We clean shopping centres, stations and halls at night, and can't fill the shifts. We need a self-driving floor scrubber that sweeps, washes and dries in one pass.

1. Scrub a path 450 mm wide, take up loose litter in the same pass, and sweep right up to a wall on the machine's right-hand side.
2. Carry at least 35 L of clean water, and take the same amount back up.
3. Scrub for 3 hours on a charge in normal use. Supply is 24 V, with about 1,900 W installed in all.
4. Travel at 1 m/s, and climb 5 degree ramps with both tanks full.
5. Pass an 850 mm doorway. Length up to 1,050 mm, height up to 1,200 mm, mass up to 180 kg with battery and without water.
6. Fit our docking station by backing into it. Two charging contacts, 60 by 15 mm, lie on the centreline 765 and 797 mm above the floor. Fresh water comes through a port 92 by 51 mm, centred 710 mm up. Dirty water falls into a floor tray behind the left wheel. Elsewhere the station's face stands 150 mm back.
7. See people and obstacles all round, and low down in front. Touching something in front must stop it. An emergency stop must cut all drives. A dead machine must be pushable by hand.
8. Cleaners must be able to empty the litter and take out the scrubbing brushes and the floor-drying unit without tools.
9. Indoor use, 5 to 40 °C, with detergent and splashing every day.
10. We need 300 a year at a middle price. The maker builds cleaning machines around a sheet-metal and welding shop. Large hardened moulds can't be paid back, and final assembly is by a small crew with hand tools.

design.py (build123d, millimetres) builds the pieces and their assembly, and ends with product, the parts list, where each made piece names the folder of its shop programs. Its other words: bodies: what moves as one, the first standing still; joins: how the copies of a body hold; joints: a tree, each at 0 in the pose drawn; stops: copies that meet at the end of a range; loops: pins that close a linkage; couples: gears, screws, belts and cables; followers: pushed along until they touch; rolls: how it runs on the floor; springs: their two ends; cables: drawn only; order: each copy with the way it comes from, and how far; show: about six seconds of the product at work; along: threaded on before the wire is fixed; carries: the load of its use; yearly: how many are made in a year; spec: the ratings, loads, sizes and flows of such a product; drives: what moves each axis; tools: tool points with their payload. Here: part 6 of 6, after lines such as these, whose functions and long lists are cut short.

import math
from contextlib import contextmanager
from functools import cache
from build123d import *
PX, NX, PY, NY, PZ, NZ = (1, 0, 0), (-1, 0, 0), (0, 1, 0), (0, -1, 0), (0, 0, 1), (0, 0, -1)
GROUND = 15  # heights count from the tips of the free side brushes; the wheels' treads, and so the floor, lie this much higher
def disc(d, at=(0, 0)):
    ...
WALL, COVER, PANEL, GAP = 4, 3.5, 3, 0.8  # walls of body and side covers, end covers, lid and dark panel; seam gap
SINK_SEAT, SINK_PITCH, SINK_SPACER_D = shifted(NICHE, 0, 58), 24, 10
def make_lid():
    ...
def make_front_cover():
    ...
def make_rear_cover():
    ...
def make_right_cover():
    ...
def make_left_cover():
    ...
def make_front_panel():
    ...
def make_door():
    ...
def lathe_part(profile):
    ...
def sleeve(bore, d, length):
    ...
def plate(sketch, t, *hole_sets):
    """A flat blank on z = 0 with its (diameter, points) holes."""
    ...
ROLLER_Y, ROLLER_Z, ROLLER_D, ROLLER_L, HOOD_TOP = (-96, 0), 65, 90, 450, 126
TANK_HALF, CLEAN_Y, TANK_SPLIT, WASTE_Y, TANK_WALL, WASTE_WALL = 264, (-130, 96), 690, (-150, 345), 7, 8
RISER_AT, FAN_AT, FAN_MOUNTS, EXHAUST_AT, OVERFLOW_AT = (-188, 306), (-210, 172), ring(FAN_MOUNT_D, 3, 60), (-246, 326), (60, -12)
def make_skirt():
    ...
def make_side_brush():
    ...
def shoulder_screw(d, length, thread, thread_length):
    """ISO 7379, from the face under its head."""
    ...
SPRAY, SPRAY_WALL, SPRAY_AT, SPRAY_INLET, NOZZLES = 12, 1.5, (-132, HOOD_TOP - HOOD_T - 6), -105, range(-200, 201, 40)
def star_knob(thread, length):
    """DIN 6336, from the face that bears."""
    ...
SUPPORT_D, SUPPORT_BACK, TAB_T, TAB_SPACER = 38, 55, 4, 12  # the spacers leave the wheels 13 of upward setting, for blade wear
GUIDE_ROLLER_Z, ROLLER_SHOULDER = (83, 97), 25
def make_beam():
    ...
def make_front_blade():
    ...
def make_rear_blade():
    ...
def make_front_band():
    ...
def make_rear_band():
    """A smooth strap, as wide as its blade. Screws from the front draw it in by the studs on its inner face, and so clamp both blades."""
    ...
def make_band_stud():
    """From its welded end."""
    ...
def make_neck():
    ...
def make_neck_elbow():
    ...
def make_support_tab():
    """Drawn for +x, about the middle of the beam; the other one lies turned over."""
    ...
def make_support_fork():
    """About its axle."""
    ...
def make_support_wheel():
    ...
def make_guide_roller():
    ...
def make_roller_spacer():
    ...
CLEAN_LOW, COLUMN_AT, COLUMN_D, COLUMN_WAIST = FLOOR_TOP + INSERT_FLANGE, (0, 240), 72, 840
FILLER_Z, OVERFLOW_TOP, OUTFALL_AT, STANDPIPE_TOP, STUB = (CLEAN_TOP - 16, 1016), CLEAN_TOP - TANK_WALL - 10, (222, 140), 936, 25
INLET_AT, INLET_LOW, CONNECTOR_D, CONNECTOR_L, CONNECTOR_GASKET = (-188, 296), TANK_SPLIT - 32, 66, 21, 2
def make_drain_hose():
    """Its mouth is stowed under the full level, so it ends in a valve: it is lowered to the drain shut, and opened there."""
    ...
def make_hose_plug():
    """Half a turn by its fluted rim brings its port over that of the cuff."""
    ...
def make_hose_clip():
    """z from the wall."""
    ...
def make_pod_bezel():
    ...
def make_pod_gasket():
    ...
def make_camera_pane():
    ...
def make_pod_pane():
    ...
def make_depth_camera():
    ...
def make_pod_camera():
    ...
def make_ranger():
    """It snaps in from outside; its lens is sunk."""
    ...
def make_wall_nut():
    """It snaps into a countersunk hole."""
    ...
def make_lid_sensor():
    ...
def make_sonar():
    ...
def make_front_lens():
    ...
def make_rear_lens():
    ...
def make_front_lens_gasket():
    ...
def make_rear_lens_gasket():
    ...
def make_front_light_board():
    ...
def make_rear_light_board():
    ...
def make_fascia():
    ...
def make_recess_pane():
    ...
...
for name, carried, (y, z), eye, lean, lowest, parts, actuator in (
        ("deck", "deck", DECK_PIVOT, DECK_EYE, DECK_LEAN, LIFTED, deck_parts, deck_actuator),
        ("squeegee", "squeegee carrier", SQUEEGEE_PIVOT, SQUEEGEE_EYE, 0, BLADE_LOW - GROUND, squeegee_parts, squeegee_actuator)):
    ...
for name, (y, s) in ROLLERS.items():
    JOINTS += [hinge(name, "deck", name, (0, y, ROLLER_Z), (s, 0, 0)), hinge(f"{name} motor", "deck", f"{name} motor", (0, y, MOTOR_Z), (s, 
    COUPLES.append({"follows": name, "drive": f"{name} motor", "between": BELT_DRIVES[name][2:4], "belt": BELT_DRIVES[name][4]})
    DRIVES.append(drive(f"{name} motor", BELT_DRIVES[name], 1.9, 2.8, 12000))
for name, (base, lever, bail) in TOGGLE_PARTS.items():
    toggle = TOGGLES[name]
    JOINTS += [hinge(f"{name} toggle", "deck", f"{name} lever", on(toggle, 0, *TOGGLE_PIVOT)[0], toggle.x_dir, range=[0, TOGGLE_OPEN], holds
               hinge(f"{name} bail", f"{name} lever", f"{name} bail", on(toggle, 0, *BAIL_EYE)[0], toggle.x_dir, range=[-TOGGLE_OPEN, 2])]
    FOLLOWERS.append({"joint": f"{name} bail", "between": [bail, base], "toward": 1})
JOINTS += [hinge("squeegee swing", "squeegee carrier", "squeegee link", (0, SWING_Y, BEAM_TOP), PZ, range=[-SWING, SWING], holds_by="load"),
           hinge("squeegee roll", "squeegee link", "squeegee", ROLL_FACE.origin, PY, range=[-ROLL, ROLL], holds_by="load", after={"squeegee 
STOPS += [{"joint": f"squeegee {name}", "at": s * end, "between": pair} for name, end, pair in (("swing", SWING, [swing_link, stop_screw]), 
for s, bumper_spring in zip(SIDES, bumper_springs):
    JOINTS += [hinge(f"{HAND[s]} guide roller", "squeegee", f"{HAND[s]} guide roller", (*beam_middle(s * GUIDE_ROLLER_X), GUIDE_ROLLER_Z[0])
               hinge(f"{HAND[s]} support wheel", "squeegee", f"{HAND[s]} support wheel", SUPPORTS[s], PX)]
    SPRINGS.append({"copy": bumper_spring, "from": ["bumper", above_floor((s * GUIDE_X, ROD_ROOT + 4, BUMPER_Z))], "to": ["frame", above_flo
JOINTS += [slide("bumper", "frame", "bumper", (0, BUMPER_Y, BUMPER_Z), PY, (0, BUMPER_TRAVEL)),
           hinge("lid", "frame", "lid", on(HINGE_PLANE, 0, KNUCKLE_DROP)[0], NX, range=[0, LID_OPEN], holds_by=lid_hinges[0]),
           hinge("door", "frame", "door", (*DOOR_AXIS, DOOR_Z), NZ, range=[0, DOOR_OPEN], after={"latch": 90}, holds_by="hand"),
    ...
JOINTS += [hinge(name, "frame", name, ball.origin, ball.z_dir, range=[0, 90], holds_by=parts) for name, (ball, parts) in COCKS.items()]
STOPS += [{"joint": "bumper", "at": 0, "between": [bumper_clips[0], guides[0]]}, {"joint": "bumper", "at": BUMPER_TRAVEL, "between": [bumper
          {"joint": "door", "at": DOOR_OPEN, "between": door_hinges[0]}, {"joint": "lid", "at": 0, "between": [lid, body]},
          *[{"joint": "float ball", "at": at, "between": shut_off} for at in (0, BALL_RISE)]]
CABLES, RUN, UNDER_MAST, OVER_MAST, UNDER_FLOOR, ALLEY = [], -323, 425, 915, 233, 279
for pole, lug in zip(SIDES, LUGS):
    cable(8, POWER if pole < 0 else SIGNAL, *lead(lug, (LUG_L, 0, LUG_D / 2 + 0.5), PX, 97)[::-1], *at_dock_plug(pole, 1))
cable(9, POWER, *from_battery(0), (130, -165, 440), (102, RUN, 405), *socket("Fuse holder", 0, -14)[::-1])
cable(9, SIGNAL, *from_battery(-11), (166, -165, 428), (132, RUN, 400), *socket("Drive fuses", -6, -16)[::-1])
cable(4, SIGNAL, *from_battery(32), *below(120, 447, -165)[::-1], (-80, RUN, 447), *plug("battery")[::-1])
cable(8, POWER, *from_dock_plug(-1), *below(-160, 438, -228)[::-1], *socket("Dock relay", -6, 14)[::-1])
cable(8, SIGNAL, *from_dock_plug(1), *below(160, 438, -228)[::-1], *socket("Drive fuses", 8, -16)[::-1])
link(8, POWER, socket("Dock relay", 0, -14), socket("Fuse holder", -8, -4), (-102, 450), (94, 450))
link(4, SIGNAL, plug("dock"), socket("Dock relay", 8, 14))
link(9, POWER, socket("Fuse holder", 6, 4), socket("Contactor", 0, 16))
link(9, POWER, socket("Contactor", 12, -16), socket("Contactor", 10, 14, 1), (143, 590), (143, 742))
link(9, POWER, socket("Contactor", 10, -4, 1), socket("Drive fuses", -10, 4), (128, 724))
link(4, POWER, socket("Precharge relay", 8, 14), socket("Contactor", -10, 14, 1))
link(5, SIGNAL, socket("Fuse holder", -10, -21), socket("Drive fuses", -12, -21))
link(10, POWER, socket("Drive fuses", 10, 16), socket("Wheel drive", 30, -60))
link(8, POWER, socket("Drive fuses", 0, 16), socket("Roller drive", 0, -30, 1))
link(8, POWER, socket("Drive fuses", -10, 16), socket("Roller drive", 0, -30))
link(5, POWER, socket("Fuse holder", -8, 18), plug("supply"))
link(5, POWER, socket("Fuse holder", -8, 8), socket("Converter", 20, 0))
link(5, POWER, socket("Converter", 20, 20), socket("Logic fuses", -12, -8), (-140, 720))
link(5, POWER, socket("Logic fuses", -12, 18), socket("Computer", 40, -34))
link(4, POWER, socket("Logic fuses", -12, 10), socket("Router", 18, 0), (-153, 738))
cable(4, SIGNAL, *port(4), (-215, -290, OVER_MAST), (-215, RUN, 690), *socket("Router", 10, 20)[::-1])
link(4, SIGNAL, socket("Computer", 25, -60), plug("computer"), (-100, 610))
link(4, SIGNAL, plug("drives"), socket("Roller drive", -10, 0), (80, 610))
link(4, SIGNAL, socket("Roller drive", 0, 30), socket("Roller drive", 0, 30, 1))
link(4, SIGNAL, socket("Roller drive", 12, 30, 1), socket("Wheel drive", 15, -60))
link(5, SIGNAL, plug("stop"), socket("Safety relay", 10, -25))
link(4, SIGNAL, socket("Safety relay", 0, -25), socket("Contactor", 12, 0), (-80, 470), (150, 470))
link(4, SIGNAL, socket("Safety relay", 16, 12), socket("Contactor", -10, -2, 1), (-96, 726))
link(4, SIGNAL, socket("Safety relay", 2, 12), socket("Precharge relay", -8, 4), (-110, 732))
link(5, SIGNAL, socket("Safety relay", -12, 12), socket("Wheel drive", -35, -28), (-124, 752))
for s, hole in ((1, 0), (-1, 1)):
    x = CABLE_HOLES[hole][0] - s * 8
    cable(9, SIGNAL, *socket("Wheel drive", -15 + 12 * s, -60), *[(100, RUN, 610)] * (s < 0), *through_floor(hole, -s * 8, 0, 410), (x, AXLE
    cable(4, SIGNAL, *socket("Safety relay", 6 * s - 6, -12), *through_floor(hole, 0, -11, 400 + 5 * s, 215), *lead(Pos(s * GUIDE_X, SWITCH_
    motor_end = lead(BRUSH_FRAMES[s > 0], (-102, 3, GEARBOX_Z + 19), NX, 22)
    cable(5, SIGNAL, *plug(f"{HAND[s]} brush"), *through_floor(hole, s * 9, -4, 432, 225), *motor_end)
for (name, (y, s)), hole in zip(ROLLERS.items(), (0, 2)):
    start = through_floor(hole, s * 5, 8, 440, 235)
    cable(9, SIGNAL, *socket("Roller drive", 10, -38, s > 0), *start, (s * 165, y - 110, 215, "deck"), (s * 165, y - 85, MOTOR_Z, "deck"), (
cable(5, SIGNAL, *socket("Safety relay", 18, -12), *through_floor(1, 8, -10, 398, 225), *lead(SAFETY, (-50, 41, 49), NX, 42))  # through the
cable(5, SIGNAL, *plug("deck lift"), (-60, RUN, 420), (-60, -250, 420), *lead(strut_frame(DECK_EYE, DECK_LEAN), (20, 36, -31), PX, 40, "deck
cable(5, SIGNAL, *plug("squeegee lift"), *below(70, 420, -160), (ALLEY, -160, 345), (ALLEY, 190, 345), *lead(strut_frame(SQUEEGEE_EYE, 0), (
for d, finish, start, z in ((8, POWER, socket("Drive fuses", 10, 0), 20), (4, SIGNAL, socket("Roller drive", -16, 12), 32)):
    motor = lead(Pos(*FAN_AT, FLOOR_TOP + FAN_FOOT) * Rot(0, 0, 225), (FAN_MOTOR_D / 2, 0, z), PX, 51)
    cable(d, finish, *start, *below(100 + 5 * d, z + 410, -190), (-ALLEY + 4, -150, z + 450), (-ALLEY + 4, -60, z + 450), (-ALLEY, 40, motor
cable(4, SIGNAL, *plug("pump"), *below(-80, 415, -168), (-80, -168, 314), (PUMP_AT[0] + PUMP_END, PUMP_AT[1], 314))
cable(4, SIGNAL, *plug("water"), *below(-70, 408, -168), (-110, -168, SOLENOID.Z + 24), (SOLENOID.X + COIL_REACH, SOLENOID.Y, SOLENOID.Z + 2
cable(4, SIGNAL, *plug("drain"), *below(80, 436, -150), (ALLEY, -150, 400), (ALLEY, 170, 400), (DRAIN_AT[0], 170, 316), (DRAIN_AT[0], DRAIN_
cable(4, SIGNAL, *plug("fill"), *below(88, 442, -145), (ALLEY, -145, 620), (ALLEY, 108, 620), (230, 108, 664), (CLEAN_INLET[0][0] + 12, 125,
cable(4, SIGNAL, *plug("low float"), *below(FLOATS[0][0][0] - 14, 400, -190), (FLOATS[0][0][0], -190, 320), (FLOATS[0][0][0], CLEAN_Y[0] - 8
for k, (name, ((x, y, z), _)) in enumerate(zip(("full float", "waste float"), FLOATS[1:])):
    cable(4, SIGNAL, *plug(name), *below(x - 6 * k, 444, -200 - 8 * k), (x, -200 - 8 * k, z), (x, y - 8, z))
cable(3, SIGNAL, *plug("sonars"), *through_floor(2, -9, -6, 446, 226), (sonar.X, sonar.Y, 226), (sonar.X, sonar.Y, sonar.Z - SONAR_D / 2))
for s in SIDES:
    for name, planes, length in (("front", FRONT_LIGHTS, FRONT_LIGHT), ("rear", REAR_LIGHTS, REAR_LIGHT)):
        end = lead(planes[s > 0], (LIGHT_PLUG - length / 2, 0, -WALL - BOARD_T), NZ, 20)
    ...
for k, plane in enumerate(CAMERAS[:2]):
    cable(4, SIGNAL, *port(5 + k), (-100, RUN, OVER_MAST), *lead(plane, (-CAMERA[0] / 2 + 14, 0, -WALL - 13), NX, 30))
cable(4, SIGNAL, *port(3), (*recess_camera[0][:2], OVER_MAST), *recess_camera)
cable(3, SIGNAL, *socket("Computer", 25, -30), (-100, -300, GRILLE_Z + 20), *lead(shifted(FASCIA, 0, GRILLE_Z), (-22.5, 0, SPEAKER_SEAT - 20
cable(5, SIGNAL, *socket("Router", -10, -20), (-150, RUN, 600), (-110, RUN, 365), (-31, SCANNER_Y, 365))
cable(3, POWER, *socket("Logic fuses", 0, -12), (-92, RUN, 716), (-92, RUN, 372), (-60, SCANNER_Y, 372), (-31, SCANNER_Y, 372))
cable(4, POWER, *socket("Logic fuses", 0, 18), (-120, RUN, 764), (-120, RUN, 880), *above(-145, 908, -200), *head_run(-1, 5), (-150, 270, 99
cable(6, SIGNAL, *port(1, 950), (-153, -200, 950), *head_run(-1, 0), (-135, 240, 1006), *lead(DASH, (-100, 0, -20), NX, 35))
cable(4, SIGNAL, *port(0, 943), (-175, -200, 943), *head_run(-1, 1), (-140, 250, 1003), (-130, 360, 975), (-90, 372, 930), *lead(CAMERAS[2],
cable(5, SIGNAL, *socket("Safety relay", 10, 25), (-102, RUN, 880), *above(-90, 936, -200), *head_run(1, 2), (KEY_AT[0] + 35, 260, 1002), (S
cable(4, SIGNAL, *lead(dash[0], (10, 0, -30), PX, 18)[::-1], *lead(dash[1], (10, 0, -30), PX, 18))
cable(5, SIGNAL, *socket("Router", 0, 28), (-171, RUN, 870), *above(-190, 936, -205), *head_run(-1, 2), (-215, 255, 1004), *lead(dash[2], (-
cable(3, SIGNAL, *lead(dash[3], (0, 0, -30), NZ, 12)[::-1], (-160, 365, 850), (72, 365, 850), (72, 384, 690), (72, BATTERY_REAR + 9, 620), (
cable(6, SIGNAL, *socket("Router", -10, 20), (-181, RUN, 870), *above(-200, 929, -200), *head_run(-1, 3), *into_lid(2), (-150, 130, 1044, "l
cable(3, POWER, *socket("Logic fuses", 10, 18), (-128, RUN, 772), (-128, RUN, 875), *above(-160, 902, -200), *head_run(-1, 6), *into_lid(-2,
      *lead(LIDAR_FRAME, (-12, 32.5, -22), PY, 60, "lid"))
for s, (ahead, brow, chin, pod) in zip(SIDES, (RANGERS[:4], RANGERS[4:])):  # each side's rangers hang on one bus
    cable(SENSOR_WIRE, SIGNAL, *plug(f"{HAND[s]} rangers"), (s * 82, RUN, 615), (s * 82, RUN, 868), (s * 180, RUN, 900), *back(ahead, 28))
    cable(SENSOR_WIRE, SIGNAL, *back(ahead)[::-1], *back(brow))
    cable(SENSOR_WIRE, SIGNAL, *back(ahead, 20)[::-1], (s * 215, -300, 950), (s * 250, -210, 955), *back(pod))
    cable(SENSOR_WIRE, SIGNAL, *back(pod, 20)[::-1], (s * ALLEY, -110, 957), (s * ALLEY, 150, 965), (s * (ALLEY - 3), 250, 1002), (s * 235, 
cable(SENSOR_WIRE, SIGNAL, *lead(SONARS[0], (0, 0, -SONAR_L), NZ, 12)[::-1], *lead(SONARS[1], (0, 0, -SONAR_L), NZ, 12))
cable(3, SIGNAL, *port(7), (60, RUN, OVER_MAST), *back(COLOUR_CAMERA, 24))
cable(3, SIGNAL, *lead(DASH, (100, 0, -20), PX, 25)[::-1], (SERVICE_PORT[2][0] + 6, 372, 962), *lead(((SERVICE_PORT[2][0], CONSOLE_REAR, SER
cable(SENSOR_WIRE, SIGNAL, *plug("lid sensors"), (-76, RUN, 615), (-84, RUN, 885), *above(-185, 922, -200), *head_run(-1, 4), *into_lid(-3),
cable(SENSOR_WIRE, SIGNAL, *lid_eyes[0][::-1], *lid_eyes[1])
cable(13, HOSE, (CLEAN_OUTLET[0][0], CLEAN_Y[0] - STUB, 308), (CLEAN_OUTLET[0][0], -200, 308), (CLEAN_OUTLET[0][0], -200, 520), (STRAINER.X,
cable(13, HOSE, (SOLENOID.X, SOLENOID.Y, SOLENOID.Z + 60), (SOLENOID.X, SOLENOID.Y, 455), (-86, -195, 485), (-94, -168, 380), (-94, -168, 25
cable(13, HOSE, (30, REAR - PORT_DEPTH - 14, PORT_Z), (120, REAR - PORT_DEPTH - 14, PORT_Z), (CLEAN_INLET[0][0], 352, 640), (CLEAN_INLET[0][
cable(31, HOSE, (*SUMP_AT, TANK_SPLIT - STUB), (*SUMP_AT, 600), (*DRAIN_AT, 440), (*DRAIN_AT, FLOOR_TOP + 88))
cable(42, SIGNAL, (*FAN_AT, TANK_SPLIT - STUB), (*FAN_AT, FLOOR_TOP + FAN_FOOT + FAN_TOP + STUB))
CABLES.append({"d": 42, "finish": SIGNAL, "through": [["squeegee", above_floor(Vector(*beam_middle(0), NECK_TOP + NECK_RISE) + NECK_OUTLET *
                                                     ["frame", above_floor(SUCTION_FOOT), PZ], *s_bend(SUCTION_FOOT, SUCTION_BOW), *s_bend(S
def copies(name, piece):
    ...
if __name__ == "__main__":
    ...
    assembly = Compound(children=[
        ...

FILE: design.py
        *copies("Camera pane", make_camera_pane()),  # Camera pane
        *copies("Depth camera", make_depth_camera()),  # Depth camera
        *copies("Pod gasket", make_pod_gasket()),  # Pod gasket
        *copies("Pod bezel", make_pod_bezel()),  # Pod bezel
        *copies("Lamp pane", make_pod_pane()),  # Lamp pane
        *copies("Pod lamp", make_pod_camera()),  # Pod lamp
        *copies("Pod pane", make_pod_pane()),  # Pod pane
        *copies("Pod camera", make_pod_camera()),  # Pod camera
        *copies("Wall nut", make_wall_nut()),  # Wall nut
        *copies("Ranger", make_ranger()),  # Ranger
        *copies("Colour camera", make_ranger()),  # Colour camera
        *copies("Front lens gasket", make_front_lens_gasket()),  # Front lens gasket
        *copies("Front lens", make_front_lens()),  # Front lens
        *copies("Front light board", make_front_light_board()),  # Front light board
        *copies("Rear lens gasket", make_rear_lens_gasket()),  # Rear lens gasket
        *copies("Rear lens", make_rear_lens()),  # Rear lens
        *copies("Rear light board", make_rear_light_board()),  # Rear light board
        *copies("Screen", make_screen()),  # Screen
        *copies("Console panel", make_console_panel()),  # Console panel
        *copies("Console gasket", make_console_gasket()),  # Console gasket
        *copies("Key switch", panel_switch(22, 6, 40)),  # Key switch
        *copies("Key", make_key()),  # Key
        *copies("Stop button", make_stop_button()),  # Stop button
        *copies("Stop button head", make_stop_head()),  # Stop button head
        *copies("Socket", make_socket()),  # Socket
        *copies("Start button", panel_switch(16, 3, 30)),  # Start button
        *copies("Panel nut M22", nut(22, 27, 4)),  # Panel nut M22
        *copies("Panel nut M16", nut(16, 20, 4)),  # Panel nut M16
        *copies("Service port", make_service_port()),  # Service port
        *copies("Dock panel", make_dock_panel()),  # Dock panel
        *copies("Dock port", make_dock_port()),  # Dock port
        *copies("Dock coupling", make_dock_coupling()),  # Dock coupling
        *copies("Charge strip", make_charge_strip()),  # Charge strip
        *copies("Charge post", make_charge_post()),  # Charge post
        *copies("Ring lug", make_ring_lug()),  # Ring lug
        *copies("Door hinge leaf", make_door_leaf()),  # Door hinge leaf
        *copies("Door hinge neck", make_door_neck()),  # Door hinge neck
        *copies("Door", make_door()),  # Door
        *copies("Door block", make_door_block()),  # Door block
        *copies("Latch", make_latch()),  # Latch
        *copies("Latch handle", make_latch_handle()),  # Latch handle
        *copies("Pawl", make_pawl()),  # Pawl
        *copies("Lid", make_lid()),  # Lid
        *copies("Lidar bracket", make_lidar_bracket()),  # Lidar bracket
        *copies("Catch stud", make_catch_stud()),  # Catch stud
        *copies("Lidar", make_lidar()),  # Lidar
        *copies("Lidar dome", make_lidar_dome()),  # Lidar dome
        *copies("Heat sink", make_heat_sink()),  # Heat sink
        *copies("Sink spacer", sleeve(3.2, SINK_SPACER_D, PANEL)),  # Sink spacer
        *copies("Lid sensor", make_lid_sensor()),  # Lid sensor
        *copies("Lid hinge leaf", hinge_leaf(1)),  # Lid hinge leaf
        *copies("Lid hinge arm", hinge_leaf(-1)),  # Lid hinge arm
        *copies("Hinge backing", make_hinge_backing()),  # Hinge backing
        *copies("Hose clip", make_hose_clip()),  # Hose clip
        *copies("Drain hose", make_drain_hose()),  # Drain hose
        *copies("Hose plug", make_hose_plug()),  # Hose plug
        *copies("Front panel", make_front_panel()),  # Front panel
        *copies("Fascia", make_fascia()),  # Fascia
        *copies("Recess pane", make_recess_pane()),  # Recess pane
        *copies("Grille", make_grille()),  # Grille
        *copies("Speaker", make_speaker()),  # Speaker
        *copies("Skirt", make_skirt()),  # Skirt
        *copies("Skirt buffer", lathe_part([(0, -5), (8.4, -5), (10, 0), (0, 0)])),  # Skirt buffer
        *copies("Right cover", make_right_cover()),  # Right cover
        *copies("Sonar", make_sonar()),  # Sonar
        *copies("Left cover", make_left_cover()),  # Left cover
        *copies("Front cover", make_front_cover()),  # Front cover
        *copies("Rear cover", make_rear_cover()),  # Rear cover
        *copies("Side brush", make_side_brush()),  # Side brush
        *copies("Beam", make_beam()),  # Beam
        *copies("Neck", make_neck()),  # Neck
        *copies("Front blade", make_front_blade()),  # Front blade
        *copies("Front band", make_front_band()),  # Front band
        *copies("Rear blade", make_rear_blade()),  # Rear blade
        *copies("Rear band", make_rear_band()),  # Rear band
        *copies("Band stud", make_band_stud()),  # Band stud
        *copies("Tab spacer", sleeve(5.3, 13, TAB_SPACER)),  # Tab spacer
        *copies("Support tab", make_support_tab()),  # Support tab
        *copies("Support fork", make_support_fork()),  # Support fork
        *copies("Support wheel", make_support_wheel()),  # Support wheel
        *copies("Roller spacer", make_roller_spacer()),  # Roller spacer
        *copies("Guide roller", make_guide_roller()),  # Guide roller
        *copies("Roller screw", shoulder_screw(8, ROLLER_SHOULDER, 6, 11)),  # Roller screw
        *copies("Knob M8x16", star_knob(8, 16)),  # Knob M8x16
        *copies("Neck elbow", make_neck_elbow()),  # Neck elbow
        *copies("Button screw M3x6", button_screw(3, 6)),  # Button screw M3x6
        *copies("Button screw M3x8", button_screw(3, 8)),  # Button screw M3x8
        *copies("Button screw M3x12", button_screw(3, 12)),  # Button screw M3x12
        *copies("Button screw M4x10", button_screw(4, 10)),  # Button screw M4x10
        *copies("Button screw M4x12", button_screw(4, 12)),  # Button screw M4x12
        *copies("Button screw M4x6", button_screw(4, 6)),  # Button screw M4x6
        *copies("Button screw M4x8", button_screw(4, 8)),  # Button screw M4x8
        *copies("Button screw M5x10", button_screw(5, 10)),  # Button screw M5x10
        *copies("Button screw M5x8", button_screw(5, 8)),  # Button screw M5x8
        *copies("Button screw M8x12", button_screw(8, 12)),  # Button screw M8x12
        *copies("Cap screw M3x20", cap_screw(3, 20)),  # Cap screw M3x20
        *copies("Cap screw M4x12", cap_screw(4, 12)),  # Cap screw M4x12
        *copies("Cap screw M4x45", cap_screw(4, 45)),  # Cap screw M4x45
        *copies("Cap screw M4x50", cap_screw(4, 50)),  # Cap screw M4x50
        *copies("Cap screw M5x10", cap_screw(5, 10)),  # Cap screw M5x10
        *copies("Cap screw M5x12", cap_screw(5, 12)),  # Cap screw M5x12
        *copies("Cap screw M5x20", cap_screw(5, 20)),  # Cap screw M5x20
        *copies("Cap screw M5x25", cap_screw(5, 25)),  # Cap screw M5x25
        *copies("Cap screw M5x50", cap_screw(5, 50)),  # Cap screw M5x50
        *copies("Cap screw M5x8", cap_screw(5, 8)),  # Cap screw M5x8
        *copies("Cap screw M6x12", cap_screw(6, 12)),  # Cap screw M6x12
        *copies("Cap screw M8x16", cap_screw(8, 16)),  # Cap screw M8x16
        *copies("Cap screw M8x20", cap_screw(8, 20)),  # Cap screw M8x20
        *copies("Cap screw M8x55", cap_screw(8, 55)),  # Cap screw M8x55
        *copies("Clinch nut M4", clinch_nut(4, 7.9)),  # Clinch nut M4
        *copies("Clinch nut M5", clinch_nut(5, 8.7)),  # Clinch nut M5
        *copies("Countersunk screw M4x10", sunk_screw(4, 10)),  # Countersunk screw M4x10
        *copies("Countersunk screw M4x8", sunk_screw(4, 8)),  # Countersunk screw M4x8
        *copies("E-clip 8", e_clip(8, 16, 1)),  # E-clip 8
        *copies("E-clip 9", e_clip(9, 18.5, 1.1)),  # E-clip 9
        *copies("Lock nut M3", nut(3, 5.5, 4)),  # Lock nut M3
        *copies("Lock nut M10", nut(10, 16, 11.4)),  # Lock nut M10
        *copies("Lock nut M8", nut(8, 13, 9.2)),  # Lock nut M8
        *copies("Nut M8", nut(8, 13, 6.8)),  # Nut M8
        *copies("Set screw M5x6", set_screw(5, 6)),  # Set screw M5x6
        *copies("Set screw M6x10", set_screw(6, 10)),  # Set screw M6x10
        *copies("Standoff M3x8", sleeve(3, 4.2, 8)),  # Standoff M3x8
        *copies("Stud M3x16", plate(disc(3), 16)),  # Stud M3x16
        *copies("Tapping screw 2.2x6.5", tapping_screw(2.2, 6.5)),  # Tapping screw 2.2x6.5
        *copies("Tapping screw 2.9x9.5", tapping_screw(2.9, 9.5)),  # Tapping screw 2.9x9.5
        *copies("Tapping screw 3.5x9.5", tapping_screw(3.5, 9.5)),  # Tapping screw 3.5x9.5
        *copies("Washer M3", sleeve(3.2, 7, 0.5)),  # Washer M3
        *copies("Washer M5", sleeve(5.3, 10, 1)),  # Washer M5
        *copies("Washer M6", sleeve(6.4, 12, 1.6)),  # Washer M6
        *copies("Washer M8", sleeve(8.4, 16, 1.6)),  # Washer M8
        *copies("Washer M12", sleeve(13, 24, 2.5)),  # Washer M12
    ])


def at_work(roll, turns, **more):
    """Drives on while the brushes turn."""
    return {"roll": roll, "left brush": turns, "right brush": turns, "front roller motor": 6 * turns, "rear roller motor": 6 * turns, **more}


def lifts(stage):
    return {f"{name} lift": strokes[stage] for name, strokes in STROKES.items()}

product = {
    "name": "Autonomous floor scrubber", "yearly": 300, "pieces": PIECES, "bodies": BODIES, "joins": JOINS, "order": ORDER,
    "joints": JOINTS, "loops": LOOPS, "stops": STOPS, "springs": SPRINGS, "couples": COUPLES, "followers": FOLLOWERS, "drives": DRIVES, "cables": CABLES,
    "rolls": {"along": NY, "wheels": [*[[name, parts[2]] for name, parts in WHEELS.items()], ["caster wheels", caster_parts[2]]]},
    "tools": [{"on": "Clean tank-1", "at": above_floor((0, sum(CLEAN_Y) / 2, (CLEAN_LOW + TANK_SPLIT) / 2)), "payload_kg": 45}],
    "carries": [{"on": ["Clean tank-1"], "newtons": 440}, {"on": ["Waste tank-1"], "newtons": 490}],
    "show": [{"move": lifts("raised"), "seconds": 0.6},
             {"move": lifts("touching"), "seconds": 0.8},
             {"move": at_work(250, 540, **{"squeegee swing": 12}), "seconds": 1.5, "steady": True},
             {"move": at_work(500, 1080, **{"squeegee swing": -12}), "seconds": 1.5, "steady": True},
             {"move": {**lifts("raised"), "squeegee swing": 0, "squeegee roll": 1.5}, "seconds": 1},
             {"move": {"lid": 60}, "seconds": 1}],
    # 1900 W is all that is installed. Scrubbing in the usual mode draws about 650 W: fan 230, rollers 240, wheels 70, side brushes 30, pump and valve 20, computer and sensors 60.
    # The battery (25.6 V x 80 Ah) gives that for 3 hours; at full suction and brush pressure it lasts 2.
    # The flows' bores are those of the nozzles and the sieves; the hoses and pipes are far wider.
    "spec": {"size": [760, None, 1100 - GROUND], "grams": 150000, "volts": 24, "watts": 1900, "run_hours": 3,
             "flows": [{"of": "water", "bar": 2, "in": above_floor((SPRAY_INLET, SPRAY_AT[0], HOOD_TOP + 22)), "out": above_floor((0, SPRAY_AT[0], SPRAY_AT[1] - (SPRAY - SPRAY_WALL) / 2)), "bore": 1.4},
                       {"of": "air", "bar": 0.15, "in": above_floor((*INLET_AT, INLET_LOW + 3)), "out": above_floor((*FAN_AT, TANK_SPLIT - STUB + 3)), "bore": 4}]},
}
